**Strong standard-size digital servo**

**Who it is for**
- Drivers of 1/10 off-road cars, for steering, and builders of small robots, for joints.
- Our hobby brand sells it under its own label and has it made under contract.
- Buyers swap it for the servo they have, so it must fit existing mounts, arms and receivers.

**What it must do**
- Peak torque 25 kg cm (2.45 N m) at 6 V, for moments, including with a blocked arm.
- Unloaded speed 375°/s at 6 V.
- Hold 2.5 kg on a 20 mm arm without a time limit, in air at 50 °C.
- At least 150° of commanded travel. A lost signal must not drive it into its own works.

**What it must fit**
- Two bolt-on posts 41 mm apart, in a bay 20.5 mm wide. The posts take M4 screws on a 49 × 10 mm pattern. The lead leaves one end, below the posts.
- Height at most 50 mm, output shaft included.
- Servo arms with 25 serrations, 5.9 mm across, held by an M3 screw.
- Receiver supply of 4.8 to 6 V and position pulses of 800 to 2,200 µs.
- A 300 mm lead with a three-way JR plug at 2.54 mm pitch, supply in the middle.

**Limits**
- Mass at most 80 g with the lead.
- Air from −10 to 50 °C. Dry use; no water protection is asked for.
- A flat of at least 9 × 14 mm on top for our label.

**Business**
- About 30,000 a year.
- Shop price about 60 US dollars, so factory cost at most 16 dollars.
- Users should be able to reach worn gears with a screwdriver.

# The design

**Two loads, not one**

The brief holds two different torques. The peak is 2.45 N m for moments, and it sizes teeth, pins and bearings. The lasting load is 2.5 kg × 9.81 × 0.02 m = 0.49 N m, and it sizes the motor's cooling. The peak is five times the lasting load, so I let the strength parts work near their limits at stall and run easily otherwise.

**Motor and ratio**

The bay leaves about 17 mm inside for a motor. I take a bought coreless brushed motor, 16 × 20 mm, wound for 20 mN m at stall and 23,400 rpm at 6 V. The same motor with more turns, for 14 mN m and 16,400 rpm, would draw less current but miss the peak when hot. At the same torque both windings heat up alike. A brushless motor would shed heat better, but it needs a three-phase drive, which costs more. A 25 mm long motor would raise the servo from 45.2 to 50.2 mm, over the limit.

At 96% per mesh, four meshes pass 85%. A hot motor still gives 12 mN m, so torque asks for a ratio of at least 2.45 / (0.012 × 0.85) = 240. Speed allows at most 23,400 × 6 / 375 = 374. I choose 255. A higher ratio would lower the current, but the pinions are already small and the wheels nearly fill the case.

The motor then gives 11.3 mN m at peak. The controller limits it to 5.3 A when cool and, as the magnet weakens, to as much as 5.8 A when hot, so that a blocked arm gets no more. The gears depend on this limit: without it a cool motor would give 4.3 N m. A cool motor may give the peak for 2 s, a hot one for half a second, because about 30 W then heats the small winding by some 40 K in a second. The controller also holds the speed to 375°/s, which spares brushes and stops.

**Four stages on two pins**

Three equal stages would need 6.3 : 1 each. With a 10-tooth pinion of module 0.4, the last wheel would be about 26 mm across in a 20 mm case. Four stages fit: 9:50, 11:50, 10:36 and 15:42. The largest wheel is 17.6 mm.

The first and third compound gears share a centre pin, 11.6 mm from the output. The second runs on a far pin 9.35 mm further on. That pin stands only 0.5 mm from the motor's axis, and the motor can move less than 1 mm sideways. So the far pin stands in a hollow tower above the motor pinion, and the second gear's hub is a bell that covers the tower. Gears that pass over each other keep 0.45 mm between faces.

**The last mesh sets the metals**

At peak the last mesh carries 2.45 N m / 8.55 mm = 287 N along the pitch line, or 310 N square to the tooth. The output gear and the pinions of gears 2 and 3 are therefore case-hardened 16MnCr5. The third mesh carries 0.91 N m / 7.32 mm = 124 N. Its wheel is brass C360, 2.2 mm thick, with 25° teeth for a broad root. A hardened steel wheel would be stronger, but brass needs no heat treatment and serves the cost.

The first wheel is free-cutting steel against a brass motor pinion. The second mesh is brass on brass at only 34 N, and it relies on its grease.

Both pins are bought needle rollers, 1.588 mm thick. With 310 N between bush faces 8.65 mm apart, the centre pin sees 310 × 4.65 × 4.0 / 8.65 = 667 N mm, or 1,700 MPa as a point load. The long pinion spreads that load and the third mesh adds some. I estimate 1,650 MPa, 0.85 of yield, still to be tested. Brass bushes 5.5 mm across carry the upper pin ends and the centre pin's foot. About 265 N on a bare pin would press the plastic with 104 MPa; the bush brings this to 30 MPa.

**Output shaft and stops**

Two MR106 ball bearings, 7.7 mm apart, carry the output. The lower one sits inside the gear, on a boss of the deck, which saves height. The lower is pressed onto its moulding, the upper into its own, and both slip on the gear, so no press force crosses the balls. A 12 mm lower bearing would break into the stop pin's hole, whose inner edge lies 5.45 mm from the axis.

Commanded travel is 82° each way. A 2 × 8 mm grooved pin through the gear meets cradles in deck and cover at 100°. A full turn would drive that pin into the third wheel, so stops are needed. Stall puts 2.45 / 0.00645 = 380 N on the pin, shared by its two ends.

**A case in three mouldings**

The middle case carries motor, sensor and lower shaft ends. The top cover carries the upper ends, the label's flat and the ears, so a load on the arm has a short way to the mount. The bottom cover closes the electronics. All are injection moulded in PA6-GF30. Aluminium would cool the motor better, but at the same sizes it turns about 15 g of case into 30 g and the servo into 84 g, and milling would cost more. The mouldings need draft, even walls and cored posts. A 0.8 mm high lip with 0.05 mm play each side lines up the two bearings.

**Sensor, board and lead**

A 220° potentiometer hangs under the output and turns with it through an acetal coupling that grips both parts, so the sensor adds no play. The board lies flat under the motor, whose terminals are soldered into it. The lead passes a soft grommet whose 3.4 mm neck is squeezed into a 3 mm notch, which grips the wires. Nothing else is sealed, as the brief allows.

**Making 30,000 a year**

This volume pays for moulds. The output gear is metal-injection moulded with teeth and spline in place; cutting it from 18 mm bar would turn most of the steel into chips. Only its thread is cut and its bearing seats ground. The small gears are turned and hobbed. Each compound gear's pinion has one end turned down through its teeth and pressed into a toothed hole in its wheel, so the teeth carry the torque. Motor, potentiometer, bearings, pins, screws and plug are bought.

**Assembly and service**

Motor and potentiometer enter the middle case from below. The pins follow, then gear 1, the lower bearing, the output gear, gear 2 and gear 3, all straight down. The top cover goes on with its bushes and bearing. Board, grommet and bottom cover close the underside, and four 2 × 34 mm screws clamp all three case pieces. Removing these four frees the top cover and the gears. A new motor needs a soldering iron.

**Check against the brief**

- Peak torque 2.45 N m: the motor gives it on paper when cool; hot, it isn't shown. After a long hold in 50 °C air the winding is at 110 °C, and its copper has 1.35 times its cold resistance. I allow 8% for the hot magnet and 12% for the voltage lost in lead and bridge, which leaves 0.020 / 1.35 × 0.92 × 0.88 × 0.85 × 254.5 = 2.59 N m. A winding for 14 mN m would leave 0.014 / 1.35 × 0.85 × 254.5 = 2.24 N m even before those two losses. This and the strength are to be tested. The 2.59 N m is only 6% over, on guessed losses, and half a second at peak warms the winding by 20 K more, which takes about as much. The losses must be measured, and a shortfall calls for a higher ratio or fewer turns. The lower bearing carries 230 N from the mesh and up to about 290 N with a 20 mm arm, the upper up to about 260 N, so at peak both can exceed their static rating of 218 N. This stays open: before release the servo needs bearings rated for these loads, and a gear, stop pin and mouldings that make room for them.
- Speed: 23,400 / 254.5 × 6 = 552°/s before drag, which the controller holds to 375°/s; to be tested.
- Holding 0.49 N m at 50 °C: to be tested. I estimate 1.9 W in the winding and 60 K over the air, for a lasting 0.5 N m.
- Travel: met, 164°, with stops beyond it.
- Lost signal: not shown. The stops guard the gears only if their plastic bears the 380 N and a blow at 375°/s, which has to be worked out. The controller's response isn't in the model yet.
- Posts and bay: met, 40.7 × 20 mm, with 4.5 mm holes on 49 × 10 mm.
- Height: met, 45.2 mm from screw heads to shaft end.
- Arm, M3 screw, lead and plug: met, with 25 serrations 5.9 mm across, a thread 5 mm deep, a 300 mm lead 26.8 mm below the ears, and three ways at 2.54 mm, supply in the middle.
- Supply and pulses: to be tested on the finished board, with the 5.5 A that a hot motor draws from the receiver at peak.
- Mass: met, 69 g.
- −10 °C: grease and grommet to be tested.
- Label: met, 10.4 × 16.4 mm.
- Gears within reach of a screwdriver: met.
- Volume: not shown. The processes suit 30,000 a year, but mould life and machine hours are still to be worked out.
- Cost: not costed; quotes must be added up against the 16 dollars. Moulded case, moulded output gear, brass wheels and brushed motor serve it.

The weak spots are the centre pin, which a hard blow on the arm can bend or break, and the third wheel's brass teeth, which come close to yield at stall. Neither is settled: the pin must be thicker, or the brand must agree to call for a sprung arm, and the wheel must be wider or of hardened steel.

design.py (build123d, millimetres) builds the pieces and their assembly, and ends with product, the parts list, where each made piece names the folder of its shop programs. Its other words: bodies: what moves as one, the first standing still; joins: how the copies of a body hold; joints: a tree, each at 0 in the pose drawn; couples: gears, screws, belts and cables; cables: drawn only; order: each copy with the way it comes from, and how far; show: about six seconds of the product at work; stands: false if it is held, hung or bolted down; mounted: what a wall, door or bench holds; yearly: how many are made in a year; spec: the ratings, loads, sizes and flows of such a product; drives: what moves each axis; tools: tool points with their payload. Part 1 of 2:

FILE: design.py
"""Standard-size digital servo: coreless motor, four metal spur stages, three-piece moulded case."""

from collections import namedtuple
from functools import cache
from math import acos, cos, degrees, pi, radians, sin, tan

from build123d import *


# ---- Case. Heights count from the joint between middle case and top cover, unless a piece is named.
LENGTH, WIDTH = 40.7, 20
CASE_H, BOTTOM_H = 23, 5
DRAFT, SHUT_DRAFT = 0.5, 3
SLOPE, SHUT_SLOPE = tan(radians(DRAFT)), tan(radians(SHUT_DRAFT))
CORNER_R, EDGE_R, FINE_EDGE, LEAD_IN = 0.4, 0.2, 0.1, 0.3
ROOM_R, FLOOR_R = 1, 0.3  # inside corners
SCREW_X, SCREW_Y = 17.9, 7.6
SCREW_D, SCREW_HOLE, SCREW_PILOT = 2, 2.15, 1.7
SCREW_HEAD_D, SCREW_HEAD_H = 3.8, 1.66
SCREW_POINT, SCREW_POINT_D = 1.6, 0.4
CASE_SCREW_L, SENSOR_SCREW_L = 34, 6
POST_R, TUBE_R = 1.9, 2.08  # round the screws, in the covers and in the middle case

# ---- Shafts, all on the centre plane
OUTPUT_X = -9.7
CENTRE_X = OUTPUT_X + 11.6
FAR_X = CENTRE_X + 9.35
MOTOR_X = CENTRE_X + 8.85
PIN_D, CENTRE_PIN_TOP = 1.588, 10.7  # needle rollers of 1/16 inch
CENTRE_PIN_L, FAR_PIN_L, FAR_PIN_TOP = 11.9, 7.9, 11.1
PIN_BORE, HARD_BORE = 1.6, 1.61  # reamed: in brass, and in the steel pinions, whose quench closes it a little
PINION_1_BORE = 1.63  # reamed; the steel wheel closes it toward the stub when it is pressed on

# ---- Gears: involutes, 255 : 1 in all
Teeth = namedtuple("Teeth", "module count shift angle backlash", defaults=(0, 20, 0.02))
MOTOR_PINION = Teeth(0.3, 9, 0.4)
WHEEL_1 = Teeth(0.3, 50, -0.45)
PINION_1, WHEEL_2 = Teeth(0.3, 11, 0.5), Teeth(0.3, 50, 0.15)
PINION_2, WHEEL_3 = Teeth(0.4, 10, 0.15, 25), Teeth(0.4, 36, 0.24, 25)  # 25 degrees and the shift give the brass teeth a broad root
PINION_3, OUTPUT_WHEEL = Teeth(0.4, 15, 0.53), Teeth(0.4, 42)
MOTOR_PINION_Z, MOTOR_PINION_H, MOTOR_PINION_BORE = 0.2, 1.6, 1.2
THRUST_GAP = 0.05  # the gears on each pin have four times this as end play
GEAR_GAP = 0.45  # between the faces of gears that pass over each other; end play and tilt take 0.3 of it at most
WHEEL_1_Z, WHEEL_1_H, WHEEL_2_H, WHEEL_3_Z, WHEEL_3_H = 0.55, 0.8, 1.3, 7, 2.2
WHEEL_2_Z = WHEEL_1_Z + WHEEL_1_H + GEAR_GAP
PINION_1_Z, PINION_1_H = 0.45, 2.8
PINION_2_Z, PINION_2_H = 5.1, 4.3
PINION_3_Z, PINION_3_H = PINION_1_Z + PINION_1_H + THRUST_GAP, 5.65
HEEL_D, HEEL_H = 2.8, WHEEL_2_Z + WHEEL_2_H + GEAR_GAP - PINION_3_Z  # gear 3 stands on gear 1 with it
BELL_D, BELL_H, BELL_EDGE = 9.8, WHEEL_3_Z - GEAR_GAP - WHEEL_2_Z, 0.4
BELL_BORE, BELL_DEPTH = 8, 3.4
DISH_D, DISH_DEPTH, DISH_FLOOR_D = 11.6, 0.5, 10.6
# Each pinion's end is turned down through its teeth, and pressed into a toothed hole of its wheel.
STUB_PRESS, FLANK_PRESS, PLASTIC_PRESS = 0.05, 0.01, 0.08
Stub = namedtuple("Stub", "d length pilot press", defaults=(STUB_PRESS,))
STUB_1 = Stub(3.6, WHEEL_1_Z + WHEEL_1_H - PINION_1_Z, 3.1, 0.03)  # its thin brass wall takes a lighter press
STUB_2 = Stub(3.8, WHEEL_2_Z + BELL_H - PINION_2_Z, 3.2)
STUB_3 = Stub(6.4, PINION_3_Z + PINION_3_H - WHEEL_3_Z, 5.8)

# ---- Output gear; its heights count from the underside of its hub
OUTPUT_Z, HUB_D, HUB_H, OUTPUT_TOP = WHEEL_2_Z, 12.8, 0.75, 14.9
OUTPUT_H = WHEEL_3_Z - GEAR_GAP - OUTPUT_Z
COLLAR_D, COLLAR_TOP, COLLAR_R = 7.2, 7.7, 0.5
JOURNAL_TOP = 10.4
SPLINE_TEETH, SPLINE_D, SPLINE_ROOT_D, SPLINE_L, SPLINE_EDGE = 25, 5.9, 5.3, 4.2, 0.4  # mates with 25T servo arms
RUN_OUT, RUN_OUT_STEP = 0.8, 0.03
ARM_THREAD, ARM_PITCH, ARM_SINK = 3, 0.5, 3.9  # M3 arm screw
ARM_THREAD_L, ARM_DRILL_L = 5, 6.5
STOP_PIN_D, STOP_PIN_L, STOP_PIN_R, STOP_PIN_Z = 2, 8, 6.45, 0.4
STOP_PIN_SINK, RIDGE_D, RIDGE_W = 2.3, 2.1, 0.3  # a grooved pin: its three soft ridges give way, and spare the gear's thin webs
TRAVEL, STOP_ANGLE, POSE = 82, 100, -24  # each way from neutral, where the stop pin points at the lead
COUPLING_D, COUPLING_H, SOCKET_Z, SOCKET_FLOOR = 5, 1.9, 2.7, 4.9  # it lies sunk, so that its gate clears the deck's boss
SOCKET_D = COUPLING_D - PLASTIC_PRESS
PEG_D, PEG_R, PEG_H, PEG_HOLE_L = 1, 1.7, 0.8, 1.2  # clocks the coupling to the stop pin
LOWER_SEAT_D, JOURNAL_D = 10.008, 5.995  # slip fits, ground with their shoulders

# ---- Ball bearings MR106, open. Each is pressed into its moulding, and the output gear slips in, so no press force crosses the balls.
BEARING_BORE, BEARING_D, BEARING_H = 6, 10, 2.5
INNER_RING_D, OUTER_RING_BORE, CAGE_DROP, CAGE_T, RACE_GAP = 7, 9, 0.4, 0.4, 0.03
RELIEF_D, RELIEF = 8.6, 0.2  # keeps a shoulder off the other ring
END_PLAY, BEARING_PRESS = 0.15, 0.02

# ---- Middle case
WALL, DECK, PILOT_PLAY, MOTOR_PLAY = 0.95, 2, 0.04, 0.2
LIP_L, LIP_W, LIP_H, LIP_T, LIP_PLAY = 38.7, 18.2, 0.8, 0.8, 0.05
DECK_BOSS_BORE, DECK_SHOULDER_D, THRUST_PAD_D, PIN_REST_D = 3.4, 6.7, 3.4, 1.2
DECK_FOOT_D, DECK_FOOT_H, RUNNING_GAP = 8.5, 1.5, 0.3
STOP_T, STOP_START, STOP_REACH, STOP_RIB_T, CRADLE = 3, 5.3, 8.6, 2, 0.4
TOWER_D, TOWER_H, TOWER_FLAT_X = 7.2, 4.7, 9.7  # gear 1 goes straight down past the flat
CHAMBER_D, CHAMBER_H, SHUT_H = 4.2, 2.05, 2.3
PARTITION_X, RIB_T, LEDGE_Y, LEDGE_X = 1.8, 0.9, 4.4, -16.3
SENSOR_BOSS_D, SCREW_BOSS_D, SENSOR_PILOT_TOP = 7.4, 4.2, -0.9

# ---- Top cover
SHOULDER, PANEL, FAR_EAVE, ROOF_MID = 11.6, 12.1, 8.7, (9, 10.5)
BROW_Z, BROW_MID, BROW_X = 8.1, (-19.9, 10), -19.2
PANEL_X, PANEL_W, GROOVE_W = -18.6, 18, 1.5
WAVE = [(2, 9.2), (1.6, 7), (0.6, 4.3), (1.2, 1.9), (1.8, 0)]  # half the front edge of the rear panel
PLATEAU_W, PLATEAU_DRAFT = 17.4, 6
NOSE_X, NOSE = -15, [(29.9, PANEL), (32, 10.8), (34, 8.6)]  # an arc, swept about an upright axis
BOSS_FOOT_D, FOOT_SLOPE, BOSS_NECK_D, BOSS_NECK, BOSS_D, BOSS_TOP, SHAFT_HOLE = 13.6, 0.1, 10.8, 12.8, 10.1, 13.1, 6.3
EAR_SPAN, EAR_Z, EAR_T, EAR_CORNER, EAR_BLEND = 54.6, 2.3, 2.5, 0.6, 0.4
EAR_HOLE, EAR_PITCH_X, EAR_PITCH_Y, EAR_SLOT = 4.5, 49, 10, 2.5  # standard-size servo mounting pattern
EAR_RIB_X, EAR_RIB_W, EAR_RIB_H, EAR_RIB_R = 24.2, 1.5, 0.7, 0.4
LABEL_X, LABEL_L, LABEL_W, LABEL_T, LABEL_R = 8, 10.4, 16.4, 0.1, 0.6
CEILING, ROOF_T, VAULT_W, POST_GAP, PILOT_TOP = 10.5, 1.1, 15.6, 0.1, 7.9
SEAT_Z, SEAT_D, BUSH_BOSS_D, COVER_STOP_Z = 9.5, 12.4, 7.6, 6.9
STOP_CORE_X, STOP_CORE_Y, STOP_CORE_D = OUTPUT_X + 3.8, 8.1, 1.5
BUSH_D, BUSH_H, BUSH_PRESS, BUSH_PROUD = 5.5, 1.7, 0.06, 0.1
BUSH_SEAT_D = BUSH_D - BUSH_PRESS
COVER_BUSHES = [(CENTRE_X, PINION_3_Z + PINION_3_H + 2 * THRUST_GAP), (FAR_X, PINION_2_Z + PINION_2_H + 2 * THRUST_GAP)]  # x and thrust face
DECK_BUSH_TOP = PINION_1_Z - THRUST_GAP

# ---- Bottom cover; its heights count from its underside
BOTTOM_L, BOTTOM_W, BOTTOM_DRAFT, BEVEL_H, BEVEL, EXIT_W = 40.5, 19.8, 2, 2, 0.8, 6
NOTCH_X, NOTCH_Y, NOTCH_H, NOTCH_R = 15.7, 5.4, 1.2, 1
FLOOR, BOTTOM_WALL = 1.2, 1.3
TAB_X, TAB_L, TAB_T, TAB_H, SHELF_Y = 8.5, 3, 0.8, 0.7, 7.1
TAB_GAP = 0.3  # over the tabs at the lead's end, so that the case shuts on its rim
PAD_L, PAD_W, PAD_T, PAD_R = 28, 13, 1, 1
JOINT_Z = SCREW_HEAD_H - NOTCH_H + BOTTOM_H + CASE_H  # above the floor: the servo stands on its screw heads

# ---- Grommet, lead and plug
NECK_W, NECK_H, NECK_L, NECK_PLAY = 5.4, 3, 1.45, 0.05
NECK_SQUEEZE = 0.4  # the case shuts on the neck, which then grips the lead
FLANGE_W, FLANGE_H, FLANGE_R, FLANGE_T, INNER_FLANGE_T = 7, 4.2, 0.7, 1.3, 1
BOOT_W, BOOT_H, TIP_W, TIP_H, BOOT_L = 5.8, 3.4, 5.4, 2.3, 4.6
WIRE_D, SENSOR_WIRE_D = 1.4, 0.8
LEAD_Z = -CASE_H - NECK_H / 2
PLUG_L, PLUG_W, PLUG_T, PLUG_PITCH, PLUG_KEY = 14, 7.9, 2.6, 2.54, 0.5  # JR servo plug
CONTACT_L, CONTACT_W, HEADER_PIN = 12, 1.7, 0.64  # takes a receiver's square pins

# ---- Motor, potentiometer and board
MOTOR_D, MOTOR_L, MOTOR_PILOT_D, MOTOR_PILOT_H = 16, 20, 6, 1
MOTOR_SHAFT_D, MOTOR_SCREW_Y, TERMINAL_Y, TERMINAL_D, TERMINAL_L = 1.5, 5.5, 5.4, 1, 2
KNURL_RIBS, KNURL_D, KNURL_ROOT_D = 12, 1.23, 1.15  # the shaft's end; only its crests bite into the brass pinion
MOTOR_SCREW_D, MOTOR_SCREW_L, MOTOR_SCREW_HOLE, MOTOR_THREAD_L = 1.6, 3, 1.8, 2.7
MOTOR_SCREW_HEAD_D, MOTOR_SCREW_HEAD_H, MOTOR_SCREW_SINK_D, MOTOR_SCREW_SINK = 3.2, 1.3, 3.4, 1  # ISO 7045 M1.6
MOTOR_KEY_X, MOTOR_KEY_D, MOTOR_KEY_H, MOTOR_KEY_PLAY = 5.5, 1.4, 1.2, 0.3  # a peg of the deck sets the motor's polarity
CAN_T, CAN_FRONT, CAN_BACK, MAGNET_D, MAGNET_L, AIR_GAP = 0.8, 3.2, 1.5, 12.4, 12.5, 0.2
POT_Z, POT_D, POT_H, POT_PLATE, POT_BUSH_D, POT_BUSH_H, POT_EAR_X = -7, 11, 4.5, 0.6, 5, 3, 7.6
POT_SHAFT_D, POT_FLATS, POT_FLAT_Z, POT_SHAFT_TOP = 3, 2, 3.8, 6.5
LUG_X, LUG_PITCH, LUG_L, LUG_W, LUG_T = -4, 2.2, 2, 1.2, 0.3
BOARD_Z, BOARD_T, BOARD_W, BOARD_X0, BOARD_X1, BOARD_R = -22.5, 1, 15.6, -17.3, 18.2, 1
BOARD_NOTCH_X, BOARD_NOTCH_Y, BOARD_PLAY = 15.5, 5.2, 0.2
LEAD_PAD_X, LEAD_PAD_PITCH, LEAD_HOLE, TERMINAL_HOLE = -13, 2.8, 1.2, 1.2
SENSOR_PAD_X, SENSOR_PAD_Y, SENSOR_PAD_PITCH, SENSOR_HOLE = -9, -6.3, 2, 0.7

UP = (Align.CENTER, Align.CENTER, Align.MIN)
DOWN = (Align.CENTER, Align.CENTER, Align.MAX)
SIDES = (-1, 1)
MOTOR_SCREWS = [(MOTOR_X, side * MOTOR_SCREW_Y) for side in SIDES]
CORNERS = [(i * SCREW_X, j * SCREW_Y) for i in SIDES for j in SIDES]


def level(z):
    return Plane.XY.offset(z)


def outline(plane, points):
    """A closed polygon on that plane."""
    with BuildSketch(plane) as sketch:
        with BuildLine():
            Polyline(*points, close=True)
        make_face()
    return sketch.sketch


def half_section(*points, x=0):
    """(radius, height) points of a round body whose axis stands at x."""
    return outline(Plane.XZ, [(x + r, z) for r, z in points])


def upright(x):
    return Axis((x, 0, 0), (0, 0, 1))


def discs(z, d, places):
    with BuildSketch(level(z)) as sketch:
        with Locations(*places):
            Circle(d / 2)
    return sketch.sketch


def panel(z, length, width, r, places=((0, 0),)):
    with BuildSketch(level(z)) as sketch:
        with Locations(*places):
            RectangleRounded(length, width, r) if r else Rectangle(length, width)
    return sketch.sketch


def corner_blocks(z, x, y, r, size=8):
    """Four blocks that fill the corners beyond x and y."""
    return panel(z, size, size, r, [(i * (x + size / 2), j * (y + size / 2)) for i in SIDES for j in SIDES])


def polar(r, angle):
    return r * cos(angle), r * sin(angle)


def tip_d(t):
    return t.module * (t.count + 2 + 2 * t.shift)


def half_tooth(t, r):
    """Half the angle that a tooth fills at radius r."""
    a = radians(t.angle)
    pitch_r = t.module * t.count / 2
    b = acos(min(1, pitch_r * cos(a) / r))
    thickness = t.module * (pi / 2 + 2 * t.shift * tan(a)) - t.backlash
    return thickness / (2 * pitch_r) + (tan(a) - a) - (tan(b) - b)


def tooth_gaps(t, z=0):
    """The gaps of an involute gear that has a tooth on +X."""
    tip, step = tip_d(t) / 2, pi / t.count
    radii = [tip + t.module * k for k in (-2, -1.5, -1, -0.5, 0.05)]
    flank = [polar(r, step - half_tooth(t, r)) for r in radii]
    other = [(x, -y) for x, y in flank]
    with BuildSketch() as gap:
        with BuildLine():
            Spline(*flank)
            Polyline(flank[-1], (tip + t.module, 0), other[-1])
            Spline(*other)
            ThreePointArc(other[0], (tip - 2.25 * t.module, 0), flank[0])
        make_face()
    with BuildSketch(level(z)) as gaps:
        with PolarLocations(0, t.count, start_angle=degrees(step)):
            add(gap.sketch)
    return gaps.sketch


def toothed_hole(t, stub):
    """Corners of the hole that takes a pinion's stub."""
    inner, outer = (stub.pilot + FINE_EDGE) / 2, (stub.d - stub.press) / 2
    corners = [(inner, -1), (outer, -1), (outer, 0), (outer, 1), (inner, 1)]
    return [polar(r, 2 * pi * k / t.count + side * (half_tooth(t, r) - FLANK_PRESS / r)) for k in range(t.count) for r, side in corners]


def spline_corners():
    """V-shaped serrations; the shaft's diameter cuts their points off."""
    tooth = [(SPLINE_ROOT_D / 2, -0.45), (SPLINE_D / 2 + 0.07, 0), (SPLINE_ROOT_D / 2, 0.45)]
    return [polar(r, 2 * pi * (k + part) / SPLINE_TEETH) for k in range(SPLINE_TEETH) for r, part in tooth]


def spline_run_out():
    """The cone on which the serrations end."""
    foot = OUTPUT_TOP - SPLINE_L
    return half_section((0, foot), (SPLINE_D / 2 - RUN_OUT_STEP, foot), (SPLINE_ROOT_D / 2 - FINE_EDGE, foot + RUN_OUT), (0, foot + RUN_OUT))


def stop_faces(z, start, reach, thickness):
    """Two blocks about the output shaft, each with a cradle that the stop pin meets at the end of its way."""
    with BuildSketch(level(z)) as sketch:
        for side in SIDES:
            with Locations(Location((OUTPUT_X, 0), 180 - side * STOP_ANGLE)):
                with Locations(((start + reach) / 2, -side * (STOP_PIN_D + thickness - CRADLE) / 2)):
                    Rectangle(reach - start, thickness + CRADLE)
                with Locations((STOP_PIN_R, side * FINE_EDGE)):
                    Circle(STOP_PIN_D / 2 + FINE_EDGE, mode=Mode.SUBTRACT)
    return sketch.sketch


def bush_seat(x, face, way):
    """Half the section of the seat of a bush whose thrust face lies at that height; way is 1 upward and -1 downward."""
    r, mouth, floor = BUSH_SEAT_D / 2, face + way * BUSH_PROUD, face + way * BUSH_H
    return half_section((0, mouth), (r + FINE_EDGE, mouth), (r, mouth + way * FINE_EDGE), (r, floor), (0, floor), x=x)


def lead_in(z, d, way=1, size=LEAD_IN):
    """Half the section of the countersink of a hole that runs from height z upward (way 1) or downward (-1)."""
    return half_section((0, z), (d / 2 + size, z), (d / 2 - FINE_EDGE, z + way * (size + FINE_EDGE)), (0, z + way * (size + FINE_EDGE)))


# ---------------------------------------------------------------- case

def wave_panel(z, shift, to_x, width):
    """A roof panel between the wavy groove and to_x."""
    edge = [(x + shift, -y) for x, y in WAVE] + [(x + shift, y) for x, y in WAVE[-2::-1]]
    with BuildSketch(level(z)) as sketch:
        with BuildLine():
            Spline(*edge)
            Polyline(edge[-1], (to_x, edge[-1][1]), (to_x, edge[0][1]), edge[0])
        make_face()
        Rectangle(2 * LENGTH, width, mode=Mode.INTERSECT)
    return sketch.sketch


def roof_line(wall, foot):
    """Side view of the top cover's body, set in by wall."""
    end = LENGTH / 2
    brow = [(-end + BROW_Z * SLOPE + wall, BROW_Z), (BROW_MID[0] + wall, BROW_MID[1] - wall / 2), (BROW_X + wall, SHOULDER - wall)]
    fall = [(0, SHOULDER - wall), (ROOF_MID[0], ROOF_MID[1] - wall), (end, FAR_EAVE - wall)]
    with BuildSketch(Plane.XZ) as sketch:
        with BuildLine():
            ThreePointArc(*brow)
            Line(brow[-1], fall[0])
            ThreePointArc(*fall)
            Polyline(fall[-1], (end + 1, foot), (-end - 1, foot), (-end - 1, BROW_Z), brow[0])
        make_face()
    return sketch.sketch


def nose_line(wall):
    """The rounded nose of the rear panel, set in by wall."""
    arc = [(NOSE_X + r - wall, min(z - wall, CEILING if wall else PANEL)) for r, z in NOSE]
    with BuildSketch(Plane.XZ) as sketch:
        with BuildLine():
            ThreePointArc(*arc)
            Polyline(arc[-1], (NOSE_X, arc[-1][1]), (NOSE_X, arc[0][1]), arc[0])
        make_face()
    return sketch.sketch


@cache
def top_cover_outside():
    end, ear_top = LENGTH / 2, EAR_Z + EAR_T
    with BuildPart() as body:
        extrude(panel(0, LENGTH, WIDTH, CORNER_R), PANEL, taper=DRAFT)
        extrude(roof_line(0, ear_top - 1), WIDTH, both=True, mode=Mode.INTERSECT)
        roof = [face for face in body.faces() if face.normal_at().Z > 0.9]
        fillet([edge for face in roof for edge in face.edges() if (edge.center() - Vector(0, 0, SHOULDER)).length > 1], EDGE_R)
    with BuildPart() as plateau:
        foot = NOSE[-1][1]
        extrude(wave_panel(foot, 0, end, WIDTH), PANEL - foot)
        flare = (PANEL - foot) * tan(radians(PLATEAU_DRAFT))
        sides = [(-PLATEAU_W / 2 - flare, foot), (PLATEAU_W / 2 + flare, foot), (PLATEAU_W / 2, PANEL), (-PLATEAU_W / 2, PANEL)]
        extrude(outline(Plane.YZ, sides), LENGTH, both=True, mode=Mode.INTERSECT)
        revolve(nose_line(0), upright(NOSE_X), mode=Mode.INTERSECT)
        fillet(plateau.edges().group_by(Axis.Z)[-1], EDGE_R)
    with BuildPart() as front:
        extrude(wave_panel(SHOULDER, -GROOVE_W, PANEL_X, PANEL_W), PANEL - SHOULDER)
        fillet(front.edges().filter_by(Axis.Z), CORNER_R)
        fillet(front.edges().group_by(Axis.Z)[-1], EDGE_R)
    with BuildPart() as ribs:
        with BuildSketch(level(ear_top)):
            with Locations(*[(side * (EAR_RIB_X + end - 1) / 2, 0) for side in SIDES]):
                SlotOverall(EAR_RIB_X - end + 1, EAR_RIB_W)
        extrude(amount=EAR_RIB_H)
        fillet(ribs.edges().group_by(Axis.Z)[-1], EAR_RIB_R)
    with BuildPart() as cover:
        # Ears and the skirt under them
        with BuildSketch() as ears:
            Rectangle(EAR_SPAN, WIDTH)
            chamfer(ears.vertices(), EAR_CORNER)
        extrude(amount=ear_top, taper=DRAFT)
        fillet(cover.edges().group_by(Axis.Z)[-1], EDGE_R)
        for side in SIDES:
            under = [(end - EAR_Z * SHUT_SLOPE, 0), (end, EAR_Z), (EAR_SPAN, EAR_Z), (EAR_SPAN, 0)]
            extrude(outline(Plane.XZ, [(side * x, z) for x, z in under]), WIDTH, both=True, mode=Mode.SUBTRACT)
        add(body.part)
        # The ears' root blends and ribs
        root = end - ear_top * SLOPE
        with BuildSketch(Plane.XZ):
            with Locations((0, ear_top)):
                Rectangle(2 * (root + EAR_BLEND), EAR_BLEND, align=(Align.CENTER, Align.MIN))
            with Locations(*[(side * (root + EAR_BLEND), ear_top + EAR_BLEND) for side in SIDES]):
                Circle(EAR_BLEND, mode=Mode.SUBTRACT)
        extrude(amount=WIDTH / 2 - CORNER_R - FINE_EDGE, both=True)
        add(ribs.part)
        # Slotted mounting holes
        with BuildSketch(level(EAR_Z)):
            with GridLocations(EAR_PITCH_X, EAR_PITCH_Y, 2, 2):
                Circle(EAR_HOLE / 2)
            with GridLocations(EAR_SPAN, EAR_PITCH_Y, 2, 2):
                Rectangle(EAR_SPAN - EAR_PITCH_X, EAR_SLOT)
        extrude(amount=EAR_T, mode=Mode.SUBTRACT)
        # Roof panels, output boss and label seat
        add(front.part)
        add(plateau.part)
        extrude(panel(SHOULDER, BUSH_BOSS_D, PLATEAU_W, 0, [(CENTRE_X, 0)]), -ROOF_T)  # the groove's floor is level over the centre bush
        with BuildSketch(Plane.XZ.shift_origin((OUTPUT_X, 0, 0))):
            with BuildLine():
                TangentArc((BOSS_FOOT_D / 2, PANEL), (BOSS_NECK_D / 2, BOSS_NECK), tangent=(-1, FOOT_SLOPE))
                Polyline((BOSS_NECK_D / 2, BOSS_NECK), (BOSS_D / 2, BOSS_NECK), (BOSS_D / 2, BOSS_TOP), (0, BOSS_TOP), (0, PANEL), (BOSS_FOOT_D / 2, PANEL))
            make_face()
        revolve(axis=upright(OUTPUT_X))
        extrude(panel(PANEL, LABEL_L + EDGE_R, LABEL_W + EDGE_R, LABEL_R, [(LABEL_X, 0)]), -LABEL_T, mode=Mode.SUBTRACT)
    return cover.part


@cache
def make_top_cover():
    with BuildPart() as vault:
        revolve(nose_line(ROOF_T), upright(NOSE_X))
        extrude(panel(0, LENGTH, VAULT_W, 0, [(LENGTH / 2, 0)]), PANEL, taper=DRAFT, mode=Mode.INTERSECT)
    with BuildPart() as room:
        extrude(roof_line(ROOF_T, -1), WIDTH, both=True)
        add(vault.part)
        extrude(panel(0, LIP_L + 2 * LIP_PLAY, LIP_W + 2 * LIP_PLAY, CORNER_R), PANEL, taper=DRAFT, mode=Mode.INTERSECT)
        # Screw posts, bearing seat, bush bosses and stop blocks
        post_z = LIP_H + POST_GAP
        extrude(corner_blocks(post_z, SCREW_X - POST_R, SCREW_Y - POST_R, POST_R), PANEL, taper=-DRAFT, mode=Mode.SUBTRACT)
        extrude(discs(SEAT_Z, SEAT_D, [(OUTPUT_X, 0)]), PANEL - SEAT_Z, mode=Mode.SUBTRACT)
        for x, z in COVER_BUSHES:
            extrude(discs(z + BUSH_PROUD, BUSH_BOSS_D, [(x, 0)]), PANEL - z, mode=Mode.SUBTRACT)
        extrude(stop_faces(COVER_STOP_Z, STOP_START + EDGE_R, WIDTH / 2 + 1, STOP_T), PANEL - COVER_STOP_Z, taper=-DRAFT, mode=Mode.SUBTRACT)
    with BuildPart() as cover:
        add(top_cover_outside())
        add(room.part, mode=Mode.SUBTRACT)
        # Bearing pocket and shaft hole
        r, top = (BEARING_D - BEARING_PRESS) / 2, OUTPUT_Z + COLLAR_TOP + BEARING_H + END_PLAY
        pocket = [(0, SEAT_Z), (r + LEAD_IN, SEAT_Z), (r, SEAT_Z + LEAD_IN), (r, top), (RELIEF_D / 2, top), (RELIEF_D / 2, top + RELIEF), (SHAFT_HOLE / 2, top + RELIEF), (SHAFT_HOLE / 2, BOSS_TOP), (0, BOSS_TOP)]
        revolve(half_section(*pocket, x=OUTPUT_X), upright(OUTPUT_X), mode=Mode.SUBTRACT)
        # Bush seats and screw pilots
        for x, z in COVER_BUSHES:
            revolve(bush_seat(x, z, 1), upright(x), mode=Mode.SUBTRACT)
        with Locations(*[Location((x, y, post_z), (180, 0, 0)) for x, y in CORNERS]):
            CounterSinkHole(SCREW_PILOT / 2, SCREW_D / 2, PILOT_TOP - post_z, 60)
        # The stop blocks are cored, and so are the tall posts beyond the screws
        extrude(discs(COVER_STOP_Z, STOP_CORE_D, [(STOP_CORE_X, side * STOP_CORE_Y) for side in SIDES]), CEILING - COVER_STOP_Z, taper=DRAFT, mode=Mode.SUBTRACT)
        extrude(discs(PILOT_TOP, SCREW_PILOT, [(-SCREW_X, side * SCREW_Y) for side in SIDES]), CEILING - PILOT_TOP, taper=SHUT_DRAFT, mode=Mode.SUBTRACT)
    return cover.part


CASE_FOOT_L, CASE_FOOT_W = LENGTH - 2 * CASE_H * SLOPE, WIDTH - 2 * CASE_H * SLOPE
BAY_L, BAY_W = CASE_FOOT_L - 2 * WALL, CASE_FOOT_W - 2 * WALL


@cache
def tower():
    """Stands over the motor pinion and holds the far pin"""
    with BuildPart() as part:
        extrude(discs(0, TOWER_D, [(FAR_X, 0)]), TOWER_H, taper=SHUT_DRAFT)
        top, knee = PINION_2_Z - 2 * THRUST_GAP, TOWER_FLAT_X + SHUT_H * SHUT_SLOPE
        extrude(discs(TOWER_H, THRUST_PAD_D, [(FAR_X, 0)]), top - TOWER_H)
        flat = [(0, 0), (TOWER_FLAT_X, 0), (knee, SHUT_H), (knee + (top - SHUT_H) * SLOPE, top), (0, top)]
        extrude(outline(Plane.XZ, flat), TOWER_D, both=True, mode=Mode.SUBTRACT)
    return part.part


@cache
def make_middle_case():
    with BuildPart() as bay:
        extrude(panel(-CASE_H, BAY_L, BAY_W, ROOM_R), CASE_H - DECK, taper=DRAFT)
        fillet(bay.edges().group_by(Axis.Z)[-1], FLOOR_R)
        extrude(corner_blocks(-CASE_H, SCREW_X - TUBE_R, SCREW_Y - TUBE_R, TUBE_R), CASE_H, taper=-DRAFT, mode=Mode.SUBTRACT)
        # The end wall is eased round the motor
        extrude(discs(-DECK, MOTOR_D + 2 * MOTOR_PLAY, [(MOTOR_X, 0)]), CASE_H - DECK, dir=(0, 0, -1), taper=-DRAFT)
        # The partition and two ribs end as ledges for the board
        extrude(panel(BOARD_Z, RIB_T, WIDTH, 0, [(PARTITION_X, 0)]), -BOARD_Z, taper=-DRAFT, mode=Mode.SUBTRACT)
        extrude(panel(BOARD_Z, 4, RIB_T, 0, [(LEDGE_X - 2, side * LEDGE_Y) for side in SIDES]), -BOARD_Z, taper=-DRAFT, mode=Mode.SUBTRACT)
        # At the end wall the ribs step back for the bottom cover's tabs
        step = LIP_PLAY + TAB_T + TAB_GAP
        extrude(panel(-CASE_H, step, TAB_L / 2, 0, [((step - BAY_L) / 2, side * LEDGE_Y) for side in SIDES]), TAB_H + TAB_GAP, taper=DRAFT)
        # Potentiometer seat and its screw boss
        with BuildSketch(level(POT_Z)):
            with Locations((OUTPUT_X, 0)):
                Circle(SENSOR_BOSS_D / 2)
            with Locations((OUTPUT_X + POT_EAR_X / 2 + 1, 0)):
                SlotCenterToCenter(POT_EAR_X - 2, SCREW_BOSS_D)
        extrude(amount=-POT_Z, taper=-DRAFT, mode=Mode.SUBTRACT)
    with BuildPart() as stops:  # the foot of the bearing's boss, and the stop blocks; they step down under the output gear's hub
        extrude(stop_faces(0, STOP_START, STOP_REACH, STOP_T), OUTPUT_Z + HUB_H - RUNNING_GAP)
        extrude(discs(DECK_FOOT_H, HUB_D + RUNNING_GAP, [(OUTPUT_X, 0)]), OUTPUT_H, mode=Mode.SUBTRACT)
        extrude(stop_faces(0, DECK_BOSS_BORE / 2, STOP_START, STOP_RIB_T), DECK_FOOT_H)
        extrude(discs(0, DECK_FOOT_D, [(OUTPUT_X, 0)]), DECK_FOOT_H)
        extrude(discs(0, tip_d(WHEEL_1) + 2 * RUNNING_GAP, [(CENTRE_X, 0)]), OUTPUT_H, mode=Mode.SUBTRACT)
    with BuildPart() as case:
        extrude(panel(0, LENGTH, WIDTH, CORNER_R), CASE_H, dir=(0, 0, -1), taper=DRAFT)
        add(bay.part, mode=Mode.SUBTRACT)
        # Lip with corner bosses
        with BuildSketch():
            RectangleRounded(LIP_L, LIP_W, CORNER_R + EDGE_R)
            RectangleRounded(LIP_L - 2 * LIP_T, LIP_W - 2 * LIP_T, CORNER_R, mode=Mode.SUBTRACT)
            add(corner_blocks(0, SCREW_X - POST_R, SCREW_Y - POST_R, POST_R))
            RectangleRounded(LIP_L, LIP_W, CORNER_R + EDGE_R, mode=Mode.INTERSECT)
        extrude(amount=LIP_H)
        chamfer(case.faces().sort_by(Axis.Z)[-1].outer_wire().edges(), EDGE_R)
        extrude(discs(LIP_H, SCREW_HOLE, CORNERS), -LIP_H - DECK, mode=Mode.SUBTRACT)
        extrude(discs(-DECK, SCREW_HOLE, CORNERS), CASE_H - DECK, dir=(0, 0, -1), taper=-DRAFT, mode=Mode.SUBTRACT)
        # Boss for the lower bearing, stop blocks and tower
        r, top = (BEARING_BORE + BEARING_PRESS) / 2, OUTPUT_Z + BEARING_H
        boss = [(0, 0), (DECK_SHOULDER_D / 2, 0), (DECK_SHOULDER_D / 2, OUTPUT_Z), (r, OUTPUT_Z), (r, top - LEAD_IN), (r - LEAD_IN, top), (0, top)]
        revolve(half_section(*boss, x=OUTPUT_X), upright(OUTPUT_X))
        add(stops.part)
        add(tower())
        # Seat of the far pin; seat of the centre pin's bush, with a rest for the pin
        top = PINION_2_Z - 2 * THRUST_GAP
        with Locations((FAR_X, 0, top)):
            CounterSinkHole(PIN_D / 2, PIN_D / 2 + EDGE_R, top - FAR_PIN_TOP + FAR_PIN_L, 60)
        extrude(discs(0, BUSH_BOSS_D, [(CENTRE_X, 0)]), DECK_BUSH_TOP - BUSH_PROUD)
        revolve(bush_seat(CENTRE_X, DECK_BUSH_TOP, -1), upright(CENTRE_X), mode=Mode.SUBTRACT)
        extrude(discs(-DECK, PIN_REST_D, [(CENTRE_X, 0)]), DECK + CENTRE_PIN_TOP - CENTRE_PIN_L)
        # Motor peg and pilot, pinion chamber and screw holes
        x, r, tip = MOTOR_X + MOTOR_KEY_X, MOTOR_KEY_D / 2, -DECK - MOTOR_KEY_H
        revolve(half_section((0, -DECK), (r, -DECK), (r, tip + LEAD_IN), (r - LEAD_IN, tip), (0, tip), x=x), upright(x))
        r, top = (MOTOR_PILOT_D + PILOT_PLAY) / 2, MOTOR_PILOT_H + END_PLAY - DECK
        chamber = [(0, -DECK), (r + LEAD_IN, -DECK), (r, LEAD_IN - DECK), (r, top), (CHAMBER_D / 2, top), (CHAMBER_D / 2, CHAMBER_H), (0, CHAMBER_H)]
        revolve(half_section(*chamber, x=MOTOR_X), upright(MOTOR_X), mode=Mode.SUBTRACT)
        with Locations(*MOTOR_SCREWS):
            CounterBoreHole(MOTOR_SCREW_HOLE / 2, MOTOR_SCREW_SINK_D / 2, MOTOR_SCREW_SINK, DECK)
        # Potentiometer pilot, shaft hole and screw pilot
        r, top = (POT_BUSH_D + PILOT_PLAY) / 2, POT_Z + POT_BUSH_H + END_PLAY
        bore = [(0, POT_Z), (r + LEAD_IN, POT_Z), (r, POT_Z + LEAD_IN), (r, top), (DECK_BOSS_BORE / 2 + FINE_EDGE, top), (DECK_BOSS_BORE / 2, OUTPUT_Z + BEARING_H), (0, OUTPUT_Z + BEARING_H)]
        revolve(half_section(*bore, x=OUTPUT_X), upright(OUTPUT_X), mode=Mode.SUBTRACT)
        with Locations(Location((OUTPUT_X + POT_EAR_X, 0, POT_Z), (180, 0, 0))):
            CounterSinkHole(SCREW_PILOT / 2, SCREW_D / 2, SENSOR_PILOT_TOP - POT_Z, 60)
    return case.part


@cache
def bottom_cover_outside():
    lean = (BOTTOM_H - BEVEL_H) * tan(radians(BOTTOM_DRAFT))
    with BuildPart() as cover:
        rows = ((0, BEVEL), (BEVEL_H, lean), (BOTTOM_H, 0))
        loft([panel(z, BOTTOM_L - 2 * inset, BOTTOM_W - 2 * inset, CORNER_R) for z, inset in rows], ruled=True)
        # The bevel stops short of the lead's exit
        with BuildSketch(level(BOTTOM_H)):
            with Locations((-BOTTOM_L / 2, 0)):
                Rectangle(2 * BOTTOM_WALL, EXIT_W, align=(Align.MIN, Align.CENTER))
        extrude(amount=BOTTOM_H, dir=(0, 0, -1), taper=BOTTOM_DRAFT)
        extrude(corner_blocks(0, NOTCH_X, NOTCH_Y, NOTCH_R), NOTCH_H, taper=SHUT_DRAFT, mode=Mode.SUBTRACT)
    return cover.part


@cache
def make_bottom_cover():
    tab_y, tab_x = BAY_W / 2 - LIP_PLAY - TAB_T / 2, BAY_L / 2 - LIP_PLAY - TAB_T / 2
    side_tabs = [(i * TAB_X, j * tab_y) for i in SIDES for j in SIDES]
    end_tabs = [(tab_x, 0)] + [(-tab_x, side * LEDGE_Y) for side in SIDES]
    with BuildPart() as room:
        extrude(panel(BOTTOM_H, BOTTOM_L - 2 * BOTTOM_WALL, BOTTOM_W - 2 * BOTTOM_WALL, ROOM_R), BOTTOM_H - FLOOR, dir=(0, 0, -1), taper=BOTTOM_DRAFT)
        fillet(room.edges().group_by(Axis.Z)[0], FLOOR_R)
        extrude(corner_blocks(0, NOTCH_X - FLOOR, NOTCH_Y - FLOOR, POST_R), NOTCH_H + FLOOR, mode=Mode.SUBTRACT)
        extrude(corner_blocks(0, SCREW_X - POST_R, SCREW_Y - POST_R, POST_R), BOTTOM_H, mode=Mode.SUBTRACT)
    with BuildPart() as cover:
        add(bottom_cover_outside())
        add(room.part, mode=Mode.SUBTRACT)
        # Tabs enter the middle case, and shelves carry the board
        top = BOTTOM_H + TAB_H
        extrude(panel(top, TAB_L, TAB_T, 0, side_tabs), top - FLOOR, dir=(0, 0, -1), taper=-DRAFT)
        extrude(panel(top, TAB_T, TAB_L / 2, 0, end_tabs), top - FLOOR, dir=(0, 0, -1), taper=-DRAFT)
        chamfer(cover.edges().group_by(Axis.Z)[-1], EDGE_R)
        shelf = BOARD_Z - BOARD_T + CASE_H + BOTTOM_H - BOARD_PLAY
        extrude(panel(shelf, RIB_T, tab_y - SHELF_Y, 0, [(i * TAB_X, j * (tab_y + SHELF_Y) / 2) for i in SIDES for j in SIDES]), shelf - FLOOR, dir=(0, 0, -1), taper=-DRAFT)
        # Screw holes and the grommet's notch
        extrude(discs(0, SCREW_HOLE, CORNERS), BOTTOM_H, mode=Mode.SUBTRACT)
        with Locations((-BOTTOM_L / 2, 0, BOTTOM_H)):
            Box(3 * BOTTOM_WALL, NECK_W, NECK_H, align=DOWN, mode=Mode.SUBTRACT)
    return cover.part


def make_grommet():
    """Along X; the origin lies on the lead, in the outer face of the bottom cover."""
    with BuildPart() as grommet:
        for start, thickness in ((-FLANGE_T, FLANGE_T), (NECK_L, INNER_FLANGE_T)):
            with BuildSketch(Plane.YZ.offset(start)):
                RectangleRounded(FLANGE_W, FLANGE_H, FLANGE_R)
            extrude(amount=thickness)
        fillet(grommet.faces().sort_by(Axis.X)[0].edges(), FLANGE_R / 2)
        with BuildSketch(Plane.YZ):
            Rectangle(NECK_W - NECK_PLAY, NECK_H + NECK_SQUEEZE)
        extrude(amount=NECK_L)
        with BuildSketch(Plane.YZ.offset(-FLANGE_T)):
            RectangleRounded(BOOT_W, BOOT_H, EDGE_R)
        with BuildSketch(Plane.YZ.offset(-FLANGE_T - BOOT_L)):
            RectangleRounded(TIP_W, TIP_H, EDGE_R)
        loft()
        with BuildSketch(Plane.YZ):
            SlotCenterToCenter(2 * WIRE_D, WIRE_D)
        extrude(amount=2 * BOOT_L, both=True, mode=Mode.SUBTRACT)
    return grommet.part


def make_label():
    with BuildPart() as label:
        extrude(panel(0, LABEL_L, LABEL_W, LABEL_R), LABEL_T)
    return label.part


def make_insulating_pad():
    with BuildPart() as pad:
        extrude(panel(0, PAD_L, PAD_W, PAD_R), PAD_T)
    return pad.part


def make_pin_bush():  # its straight knurl is drawn as a plain round
    r = BUSH_D / 2
    with BuildPart() as bush:
        revolve(half_section((0, 0), (r - FINE_EDGE, 0), (r, FINE_EDGE), (r, BUSH_H - LEAD_IN), (r - LEAD_IN, BUSH_H), (0, BUSH_H)))
        with Locations(Location((0, 0, 0), (180, 0, 0))):
            CounterSinkHole(PIN_BORE / 2, PIN_BORE / 2 + LEAD_IN, BUSH_H, 90)
    return bush.part


# ---------------------------------------------------------------- gears

@cache
def make_output_gear():
    tip, hub, journal, spline = tip_d(OUTPUT_WHEEL) / 2, HUB_D / 2, JOURNAL_D / 2, SPLINE_D / 2
    seat, socket, floor, e = LOWER_SEAT_D / 2, SOCKET_D / 2, SOCKET_FLOOR, FINE_EDGE
    wheel = [(hub - e, 0), (hub, e), (hub, HUB_H), (tip, HUB_H), (tip, OUTPUT_H - e), (tip - e, OUTPUT_H)]
    shaft = [(COLLAR_D / 2, OUTPUT_H), (COLLAR_D / 2, COLLAR_TOP), (journal, COLLAR_TOP), (journal, JOURNAL_TOP), (spline, JOURNAL_TOP + LEAD_IN),
             (spline, OUTPUT_TOP - SPLINE_EDGE), (spline - SPLINE_EDGE, OUTPUT_TOP), (0, OUTPUT_TOP)]
    underside = [(0, floor), (socket, floor), (socket, SOCKET_Z + LEAD_IN), (socket + LEAD_IN, SOCKET_Z), (RELIEF_D / 2, SOCKET_Z), (RELIEF_D / 2, BEARING_H),
                 (seat, BEARING_H), (seat, LEAD_IN), (seat + e, 0)]
    core = ARM_THREAD - ARM_PITCH
    with BuildPart() as gear:
        revolve(half_section(*wheel, *shaft, *underside))
        fillet(gear.edges().filter_by(GeomType.CIRCLE).filter_by_position(Axis.Z, OUTPUT_H, OUTPUT_H).sort_by(SortBy.RADIUS)[0], COLLAR_R)
        extrude(tooth_gaps(OUTPUT_WHEEL), OUTPUT_H, mode=Mode.SUBTRACT)
        with BuildSketch(level(OUTPUT_TOP)):
            Circle(SPLINE_D)
            Polygon(*spline_corners(), align=None, mode=Mode.SUBTRACT)
        extrude(amount=-SPLINE_L, mode=Mode.SUBTRACT)
        revolve(spline_run_out())
        # Arm screw's thread, and the holes for the stop pin and the coupling's peg
        with Locations((0, 0, OUTPUT_TOP)):
            CounterSinkHole(ARM_THREAD / 2, ARM_SINK / 2, ARM_THREAD_L, 90)
        end = OUTPUT_TOP - ARM_DRILL_L
        revolve(half_section((0, OUTPUT_TOP), (core / 2, OUTPUT_TOP), (core / 2, end), (0, end - core / 2 * tan(radians(20)))), mode=Mode.SUBTRACT)
        with Locations((STOP_PIN_R, 0, OUTPUT_H)):
            CounterSinkHole(STOP_PIN_D / 2, STOP_PIN_SINK / 2, OUTPUT_H, 90)
        extrude(discs(floor, PEG_D, [(0, -PEG_R)]), PEG_HOLE_L, mode=Mode.SUBTRACT)
    return gear.part


def make_sensor_coupling():  # its leading end is z = 0
    with BuildPart() as coupling:
        Cylinder(COUPLING_D / 2, COUPLING_H, align=UP)
        chamfer(coupling.edges().group_by(Axis.Z)[0], EDGE_R)
        with BuildSketch():
            Circle(POT_SHAFT_D / 2 + PILOT_PLAY)
            Rectangle(POT_SHAFT_D + 1, POT_FLATS - PLASTIC_PRESS, mode=Mode.INTERSECT)
        extrude(amount=COUPLING_H, mode=Mode.SUBTRACT)
        extrude(discs(0, PEG_D - PILOT_PLAY, [(0, PEG_R)]), -PEG_H)
        chamfer(coupling.edges().group_by(Axis.Z)[0], LEAD_IN)
    return coupling.part


def pinion(t, height, stub, bore, heel=0):
    """The stub stands on z = 0. The bore has its lead-in at the end that goes onto the pin first: the heel, or else the stub."""
    r, tip, top = stub.d / 2, tip_d(t) / 2, height - heel
    with BuildPart() as part:
        revolve(half_section((0, 0), (r - LEAD_IN, 0), (r, LEAD_IN), (r, stub.length), (tip, stub.length), (tip, top), (0, top)))
        extrude(tooth_gaps(t), height, mode=Mode.SUBTRACT)
        if heel:
            extrude(discs(top, HEEL_D, [(0, 0)]), heel)
        extrude(discs(0, bore, [(0, 0)]), height, mode=Mode.SUBTRACT)
        revolve(lead_in(height, PIN_BORE, -1) if heel else lead_in(0, PIN_BORE), mode=Mode.SUBTRACT)
    return part.part


def make_gear_1_pinion():
    return pinion(PINION_1, PINION_1_H, STUB_1, PINION_1_BORE)


def make_gear_2_pinion():
    return pinion(PINION_2, PINION_2_H, STUB_2, HARD_BORE)


def make_gear_3_pinion():
    return pinion(PINION_3, PINION_3_H, STUB_3, HARD_BORE, HEEL_H)


def make_motor_pinion():  # the teeth are chamfered where gear 1 slides into mesh
    with BuildPart() as part:
        Cylinder(tip_d(MOTOR_PINION) / 2, MOTOR_PINION_H, align=UP)
        chamfer(part.edges().group_by(Axis.Z)[-1], LEAD_IN)
        extrude(tooth_gaps(MOTOR_PINION), MOTOR_PINION_H, mode=Mode.SUBTRACT)
        extrude(discs(0, MOTOR_PINION_BORE, [(0, 0)]), MOTOR_PINION_H, mode=Mode.SUBTRACT)
        revolve(lead_in(0, MOTOR_PINION_BORE, size=FINE_EDGE), mode=Mode.SUBTRACT)
    return part.part


def stub_lead_in(z, stub, way):
    return lead_in(z, stub.pilot, way, (stub.d - stub.pilot) / 2)


def make_gear_1_wheel():
    with BuildPart() as wheel:
        Cylinder(tip_d(WHEEL_1) / 2, WHEEL_1_H, align=UP)
        extrude(tooth_gaps(WHEEL_1), WHEEL_1_H, mode=Mode.SUBTRACT)
        extrude(outline(Plane.XY, toothed_hole(PINION_1, STUB_1)), WHEEL_1_H, mode=Mode.SUBTRACT)
        revolve(stub_lead_in(WHEEL_1_H, STUB_1, -1), mode=Mode.SUBTRACT)
    return wheel.part


def make_gear_2_wheel():
    tip, r, bore = tip_d(WHEEL_2) / 2, BELL_D / 2, BELL_BORE / 2
    with BuildPart() as wheel:
        revolve(half_section((0, BELL_DEPTH), (bore, BELL_DEPTH), (bore, 0), (tip, 0), (tip, WHEEL_2_H), (r, WHEEL_2_H), (r, BELL_H - BELL_EDGE), (r - BELL_EDGE, BELL_H), (0, BELL_H)))
        extrude(tooth_gaps(WHEEL_2), WHEEL_2_H, mode=Mode.SUBTRACT)
        extrude(outline(Plane.XY, toothed_hole(PINION_2, STUB_2)), BELL_H, mode=Mode.SUBTRACT)
        revolve(stub_lead_in(BELL_H, STUB_2, -1), mode=Mode.SUBTRACT)
    return wheel.part


def make_gear_3_wheel():
    tip, floor = tip_d(WHEEL_3) / 2, WHEEL_3_H - DISH_DEPTH
    with BuildPart() as wheel:
        revolve(half_section((0, 0), (tip, 0), (tip, WHEEL_3_H), (DISH_D / 2, WHEEL_3_H), (DISH_FLOOR_D / 2, floor), (0, floor)))
        extrude(tooth_gaps(WHEEL_3), WHEEL_3_H, mode=Mode.SUBTRACT)
        extrude(outline(Plane.XY, toothed_hole(PINION_3, STUB_3)), WHEEL_3_H, mode=Mode.SUBTRACT)
        revolve(stub_lead_in(0, STUB_3, 1), mode=Mode.SUBTRACT)
    return wheel.part


# ---------------------------------------------------------------- board

LEAD_PADS = [(LEAD_PAD_X, k * LEAD_PAD_PITCH) for k in (-1, 0, 1)]  # ground, supply, signal
SENSOR_PADS = [(SENSOR_PAD_X + k * SENSOR_PAD_PITCH, SENSOR_PAD_Y) for k in (-1, 0, 1)]
MOTOR_PADS = [(MOTOR_X, side * TERMINAL_Y) for side in SIDES]


def board_outline():
    with BuildSketch() as sketch:
        with Locations(((BOARD_X0 + BOARD_X1) / 2, 0)):
            Rectangle(BOARD_X1 - BOARD_X0, BOARD_W)
        add(corner_blocks(0, BOARD_NOTCH_X, BOARD_NOTCH_Y, BOARD_R), mode=Mode.SUBTRACT)
    return sketch.sketch


def make_control_board():  # lies with its parts downward
    with BuildPart() as board:
        extrude(board_outline(), BOARD_T)
        for d, pads in ((LEAD_HOLE, LEAD_PADS), (SENSOR_HOLE, SENSOR_PADS), (TERMINAL_HOLE, MOTOR_PADS)):
            extrude(discs(0, d, pads), BOARD_T, mode=Mode.SUBTRACT)
    return board.part


# ---------------------------------------------------------------- bought parts

def ring(bore, outside):
    a, b, e = bore / 2, outside / 2, FINE_EDGE
    return half_section((a + e, 0), (b - e, 0), (b, e), (b, BEARING_H - e), (b - e, BEARING_H), (a + e, BEARING_H), (a, BEARING_H - e), (a, e))


def make_bearing_inner_ring():
    with BuildPart() as part:
        revolve(ring(BEARING_BORE, INNER_RING_D))
    return part.part

def make_bearing_outer_ring():  # balls and cage are one band
    a, b, cage = INNER_RING_D / 2 + RACE_GAP, OUTER_RING_BORE / 2, (INNER_RING_D + OUTER_RING_BORE) / 4
    top, race = BEARING_H - CAGE_DROP, BEARING_H - 2 * CAGE_DROP
    upper = [(a, race), (cage - CAGE_T / 2, race), (cage - CAGE_T / 2, top), (cage + CAGE_T / 2, top), (cage + CAGE_T / 2, race), (b, race)]
    with BuildPart() as part:
        revolve(ring(OUTER_RING_BORE, BEARING_D))
        revolve(half_section(*upper, *[(r, BEARING_H - z) for r, z in upper[::-1]]))
    return part.part


def dowel(d, length):
    with BuildPart() as pin:
        Cylinder(d / 2, length, align=UP)
        chamfer(pin.edges().filter_by(GeomType.CIRCLE), d / 10)
    return pin.part


def make_centre_pin():
    return dowel(PIN_D, CENTRE_PIN_L)


def make_far_pin():
    return dowel(PIN_D, FAR_PIN_L)


def make_stop_pin():  # the grooves beside the ridges are left out
    with BuildPart() as pin:
        add(dowel(STOP_PIN_D, STOP_PIN_L))
        extrude(discs(STOP_PIN_L / 3, RIDGE_W, [polar((RIDGE_D - RIDGE_W) / 2, radians(a)) for a in (90, 210, 330)]), STOP_PIN_L / 3)
    return pin.part


def pan_screw(d, length, head_d, head_h, point, point_d):
    with BuildPart() as screw:
        with BuildSketch(Plane.XZ):
            with BuildLine():
                Polyline((head_d / 2, head_h * 0.45), (head_d / 2, 0), (d / 2, 0), (d / 2, point - length), (point_d / 2, -length), (0, -length), (0, head_h), (head_d / 3, head_h))
                TangentArc((head_d / 2, head_h * 0.45), (head_d / 3, head_h), tangent=(0, 1))
            make_face()
        revolve()
        for plane in (Plane.XZ, Plane.YZ):
            wing = [(-d / 2, head_h), (d / 2, head_h), (d / 6, head_h / 4), (-d / 6, head_h / 4)]
            extrude(outline(plane, wing), d / 9, both=True, mode=Mode.SUBTRACT)
    return screw.part


def make_case_screw():
    return pan_screw(SCREW_D, CASE_SCREW_L, SCREW_HEAD_D, SCREW_HEAD_H, SCREW_POINT, SCREW_POINT_D)


def make_sensor_screw():
    return pan_screw(SCREW_D, SENSOR_SCREW_L, SCREW_HEAD_D, SCREW_HEAD_H, SCREW_POINT, SCREW_POINT_D)


def make_motor_screw():
    return pan_screw(MOTOR_SCREW_D, MOTOR_SCREW_L, MOTOR_SCREW_HEAD_D, MOTOR_SCREW_HEAD_H, EDGE_R, MOTOR_SCREW_D - 2 * EDGE_R)


def make_motor():
    """Can, ring magnet and brush cap; the front face is z = 0. The cap is open behind the shaft, so that an anvil backs it while the pinion is pressed on"""
    r, inner, bore, back = MOTOR_D / 2, MOTOR_D / 2 - CAN_T, (MOTOR_SHAFT_D + PILOT_PLAY) / 2, CAN_BACK - MOTOR_L
    magnet_end = -CAN_FRONT - MAGNET_L
    with BuildPart() as motor:
        revolve(half_section((bore, MOTOR_PILOT_H), (MOTOR_PILOT_D / 2, MOTOR_PILOT_H), (MOTOR_PILOT_D / 2, 0), (r - LEAD_IN, 0), (r, -LEAD_IN), (r, -MOTOR_L), (bore, -MOTOR_L), (bore, back),
                             (inner, back), (inner, -CAN_FRONT), (MAGNET_D / 2, -CAN_FRONT), (MAGNET_D / 2, magnet_end), (bore, magnet_end)))
        extrude(discs(0, MOTOR_SCREW_D, [(0, side * MOTOR_SCREW_Y) for side in SIDES]), -MOTOR_THREAD_L, mode=Mode.SUBTRACT)
        extrude(discs(0, MOTOR_KEY_D + MOTOR_KEY_PLAY, [(MOTOR_KEY_X, 0)]), -MOTOR_KEY_H - MOTOR_KEY_PLAY, mode=Mode.SUBTRACT)
        extrude(discs(-MOTOR_L, TERMINAL_D, [(0, side * TERMINAL_Y) for side in SIDES]), -TERMINAL_L)
    return motor.part


def make_motor_rotor():  # shaft with its knurled end, commutator and cup winding
    shaft, seat = MOTOR_SHAFT_D / 2, DECK + MOTOR_PINION_Z
    cup_in, cup_out, cup_top = MAGNET_D / 2 + AIR_GAP, MOTOR_D / 2 - CAN_T - AIR_GAP, -CAN_FRONT - 2 * AIR_GAP
    disc, back, end = -CAN_FRONT - MAGNET_L - AIR_GAP, CAN_BACK - MOTOR_L + THRUST_GAP, EDGE_R - MOTOR_L
    ribs = [polar((KNURL_ROOT_D if k % 2 else KNURL_D) / 2, pi * k / KNURL_RIBS) for k in range(2 * KNURL_RIBS)]
    with BuildPart() as rotor:
        revolve(half_section((0, seat), (shaft, seat), (shaft, disc), (cup_in, disc), (cup_in, cup_top), (cup_out, cup_top), (cup_out, disc - 1), (2 * shaft, disc - 1),
                             (2 * shaft, back), (shaft, back), (shaft, end), (0, end)))
        extrude(outline(level(seat), ribs), MOTOR_PINION_H - LEAD_IN)
        with Locations((0, 0, seat + MOTOR_PINION_H)):
            Cone(KNURL_ROOT_D / 2, KNURL_ROOT_D / 2 - FINE_EDGE, LEAD_IN, align=DOWN)
    return rotor.part


def make_potentiometer():  # its plate bears on z = 0
    with BuildPart() as pot:
        Cylinder(POT_BUSH_D / 2, POT_BUSH_H, align=UP)
        Cylinder(POT_D / 2, POT_H, align=DOWN)
        with BuildSketch():
            with Locations((POT_EAR_X / 2, 0)):
                SlotCenterToCenter(POT_EAR_X, SCREW_BOSS_D)
            with Locations((POT_EAR_X, 0)):
                Circle(SCREW_HOLE / 2, mode=Mode.SUBTRACT)
        extrude(amount=-POT_PLATE)
        extrude(panel(-POT_H, LUG_T, LUG_W, 0, [(LUG_X, k * LUG_PITCH) for k in (-1, 0, 1)]), -LUG_L)
        extrude(discs(POT_BUSH_H, POT_SHAFT_D + PILOT_PLAY, [(0, 0)]), -POT_BUSH_H - POT_H / 2, mode=Mode.SUBTRACT)
    return pot.part


def make_potentiometer_shaft():
    foot, top = -POT_H / 2 + THRUST_GAP, POT_SHAFT_TOP - POT_Z
    with BuildPart() as shaft:
        extrude(discs(foot, POT_SHAFT_D, [(0, 0)]), top - foot)
        extrude(panel(top, 2 * POT_SHAFT_D, 1, 0, [(0, side * (POT_FLATS + 1) / 2) for side in SIDES]), POT_FLAT_Z - POT_SHAFT_TOP, mode=Mode.SUBTRACT)
        chamfer(shaft.edges().group_by(Axis.Z)[-1], LEAD_IN)
    return shaft.part


def make_plug():  # the wires enter at x = 0
    ways = [(k * PLUG_PITCH, 0) for k in (-1, 0, 1)]
    with BuildPart() as plug:
        Box(PLUG_L, PLUG_W, PLUG_T, align=(Align.MIN, Align.CENTER, Align.CENTER))
        chamfer(plug.edges().filter_by(Axis.X).group_by(Axis.Z)[-1], PLUG_KEY)
        for size, depth in ((CONTACT_W, PLUG_L - 1), (1, PLUG_L)):
            with BuildSketch(Plane.YZ):
                with Locations(*ways):
                    Rectangle(size, size)
            extrude(amount=depth, mode=Mode.SUBTRACT)
    return plug.part


def make_plug_contact():
    with BuildPart() as contact:
        Box(CONTACT_L, CONTACT_W, CONTACT_W, align=(Align.MIN, Align.CENTER, Align.CENTER))
        with Locations((CONTACT_L, 0, 0)):
            Box(CONTACT_L, HEADER_PIN, HEADER_PIN, mode=Mode.SUBTRACT)
    return contact.part


# ---------------------------------------------------------------- assembly

def meshed(angle, teeth, toward, mate):
    """The angle of a gear that meshes with one at that angle and lies in the direction toward."""
    return (toward + 180 + (180 - (angle - toward) * teeth.count) / mate.count) % (360 / mate.count)


OUTPUT_TURN = 180 + POSE
GEAR_3_TURN = meshed(OUTPUT_TURN, OUTPUT_WHEEL, 0, PINION_3)
GEAR_2_TURN = meshed(GEAR_3_TURN, WHEEL_3, 0, PINION_2)
GEAR_1_TURN = meshed(GEAR_2_TURN, WHEEL_2, 180, PINION_1)
ROTOR_TURN = meshed(GEAR_1_TURN, WHEEL_1, 0, MOTOR_PINION)
FLIP = Rot(180, 0, 0)


def at(x, y, h, turn=0):
    return Pos(x, y, JOINT_Z + h) * Rot(0, 0, turn)


def spot(x, y, h):
    return [x, y, JOINT_Z + h]


# The lead, 300 long, rises from the grommet and lies coiled round its plug
COIL_X, COIL_R, COIL_TOP, COIL_FOOT, COIL_TURNS = -68, 17, 11.5, 2.2, 2
LEAD_RISE = [(-31, 0.7, 0.1, 0.4), (-36, 4.6, 0.5, 0.85), (-45, 8, 0.7, 0)]  # x, height gained, twist, slope
PLUG_AT = Pos(COIL_X + 1, 0, PLUG_T / 2)
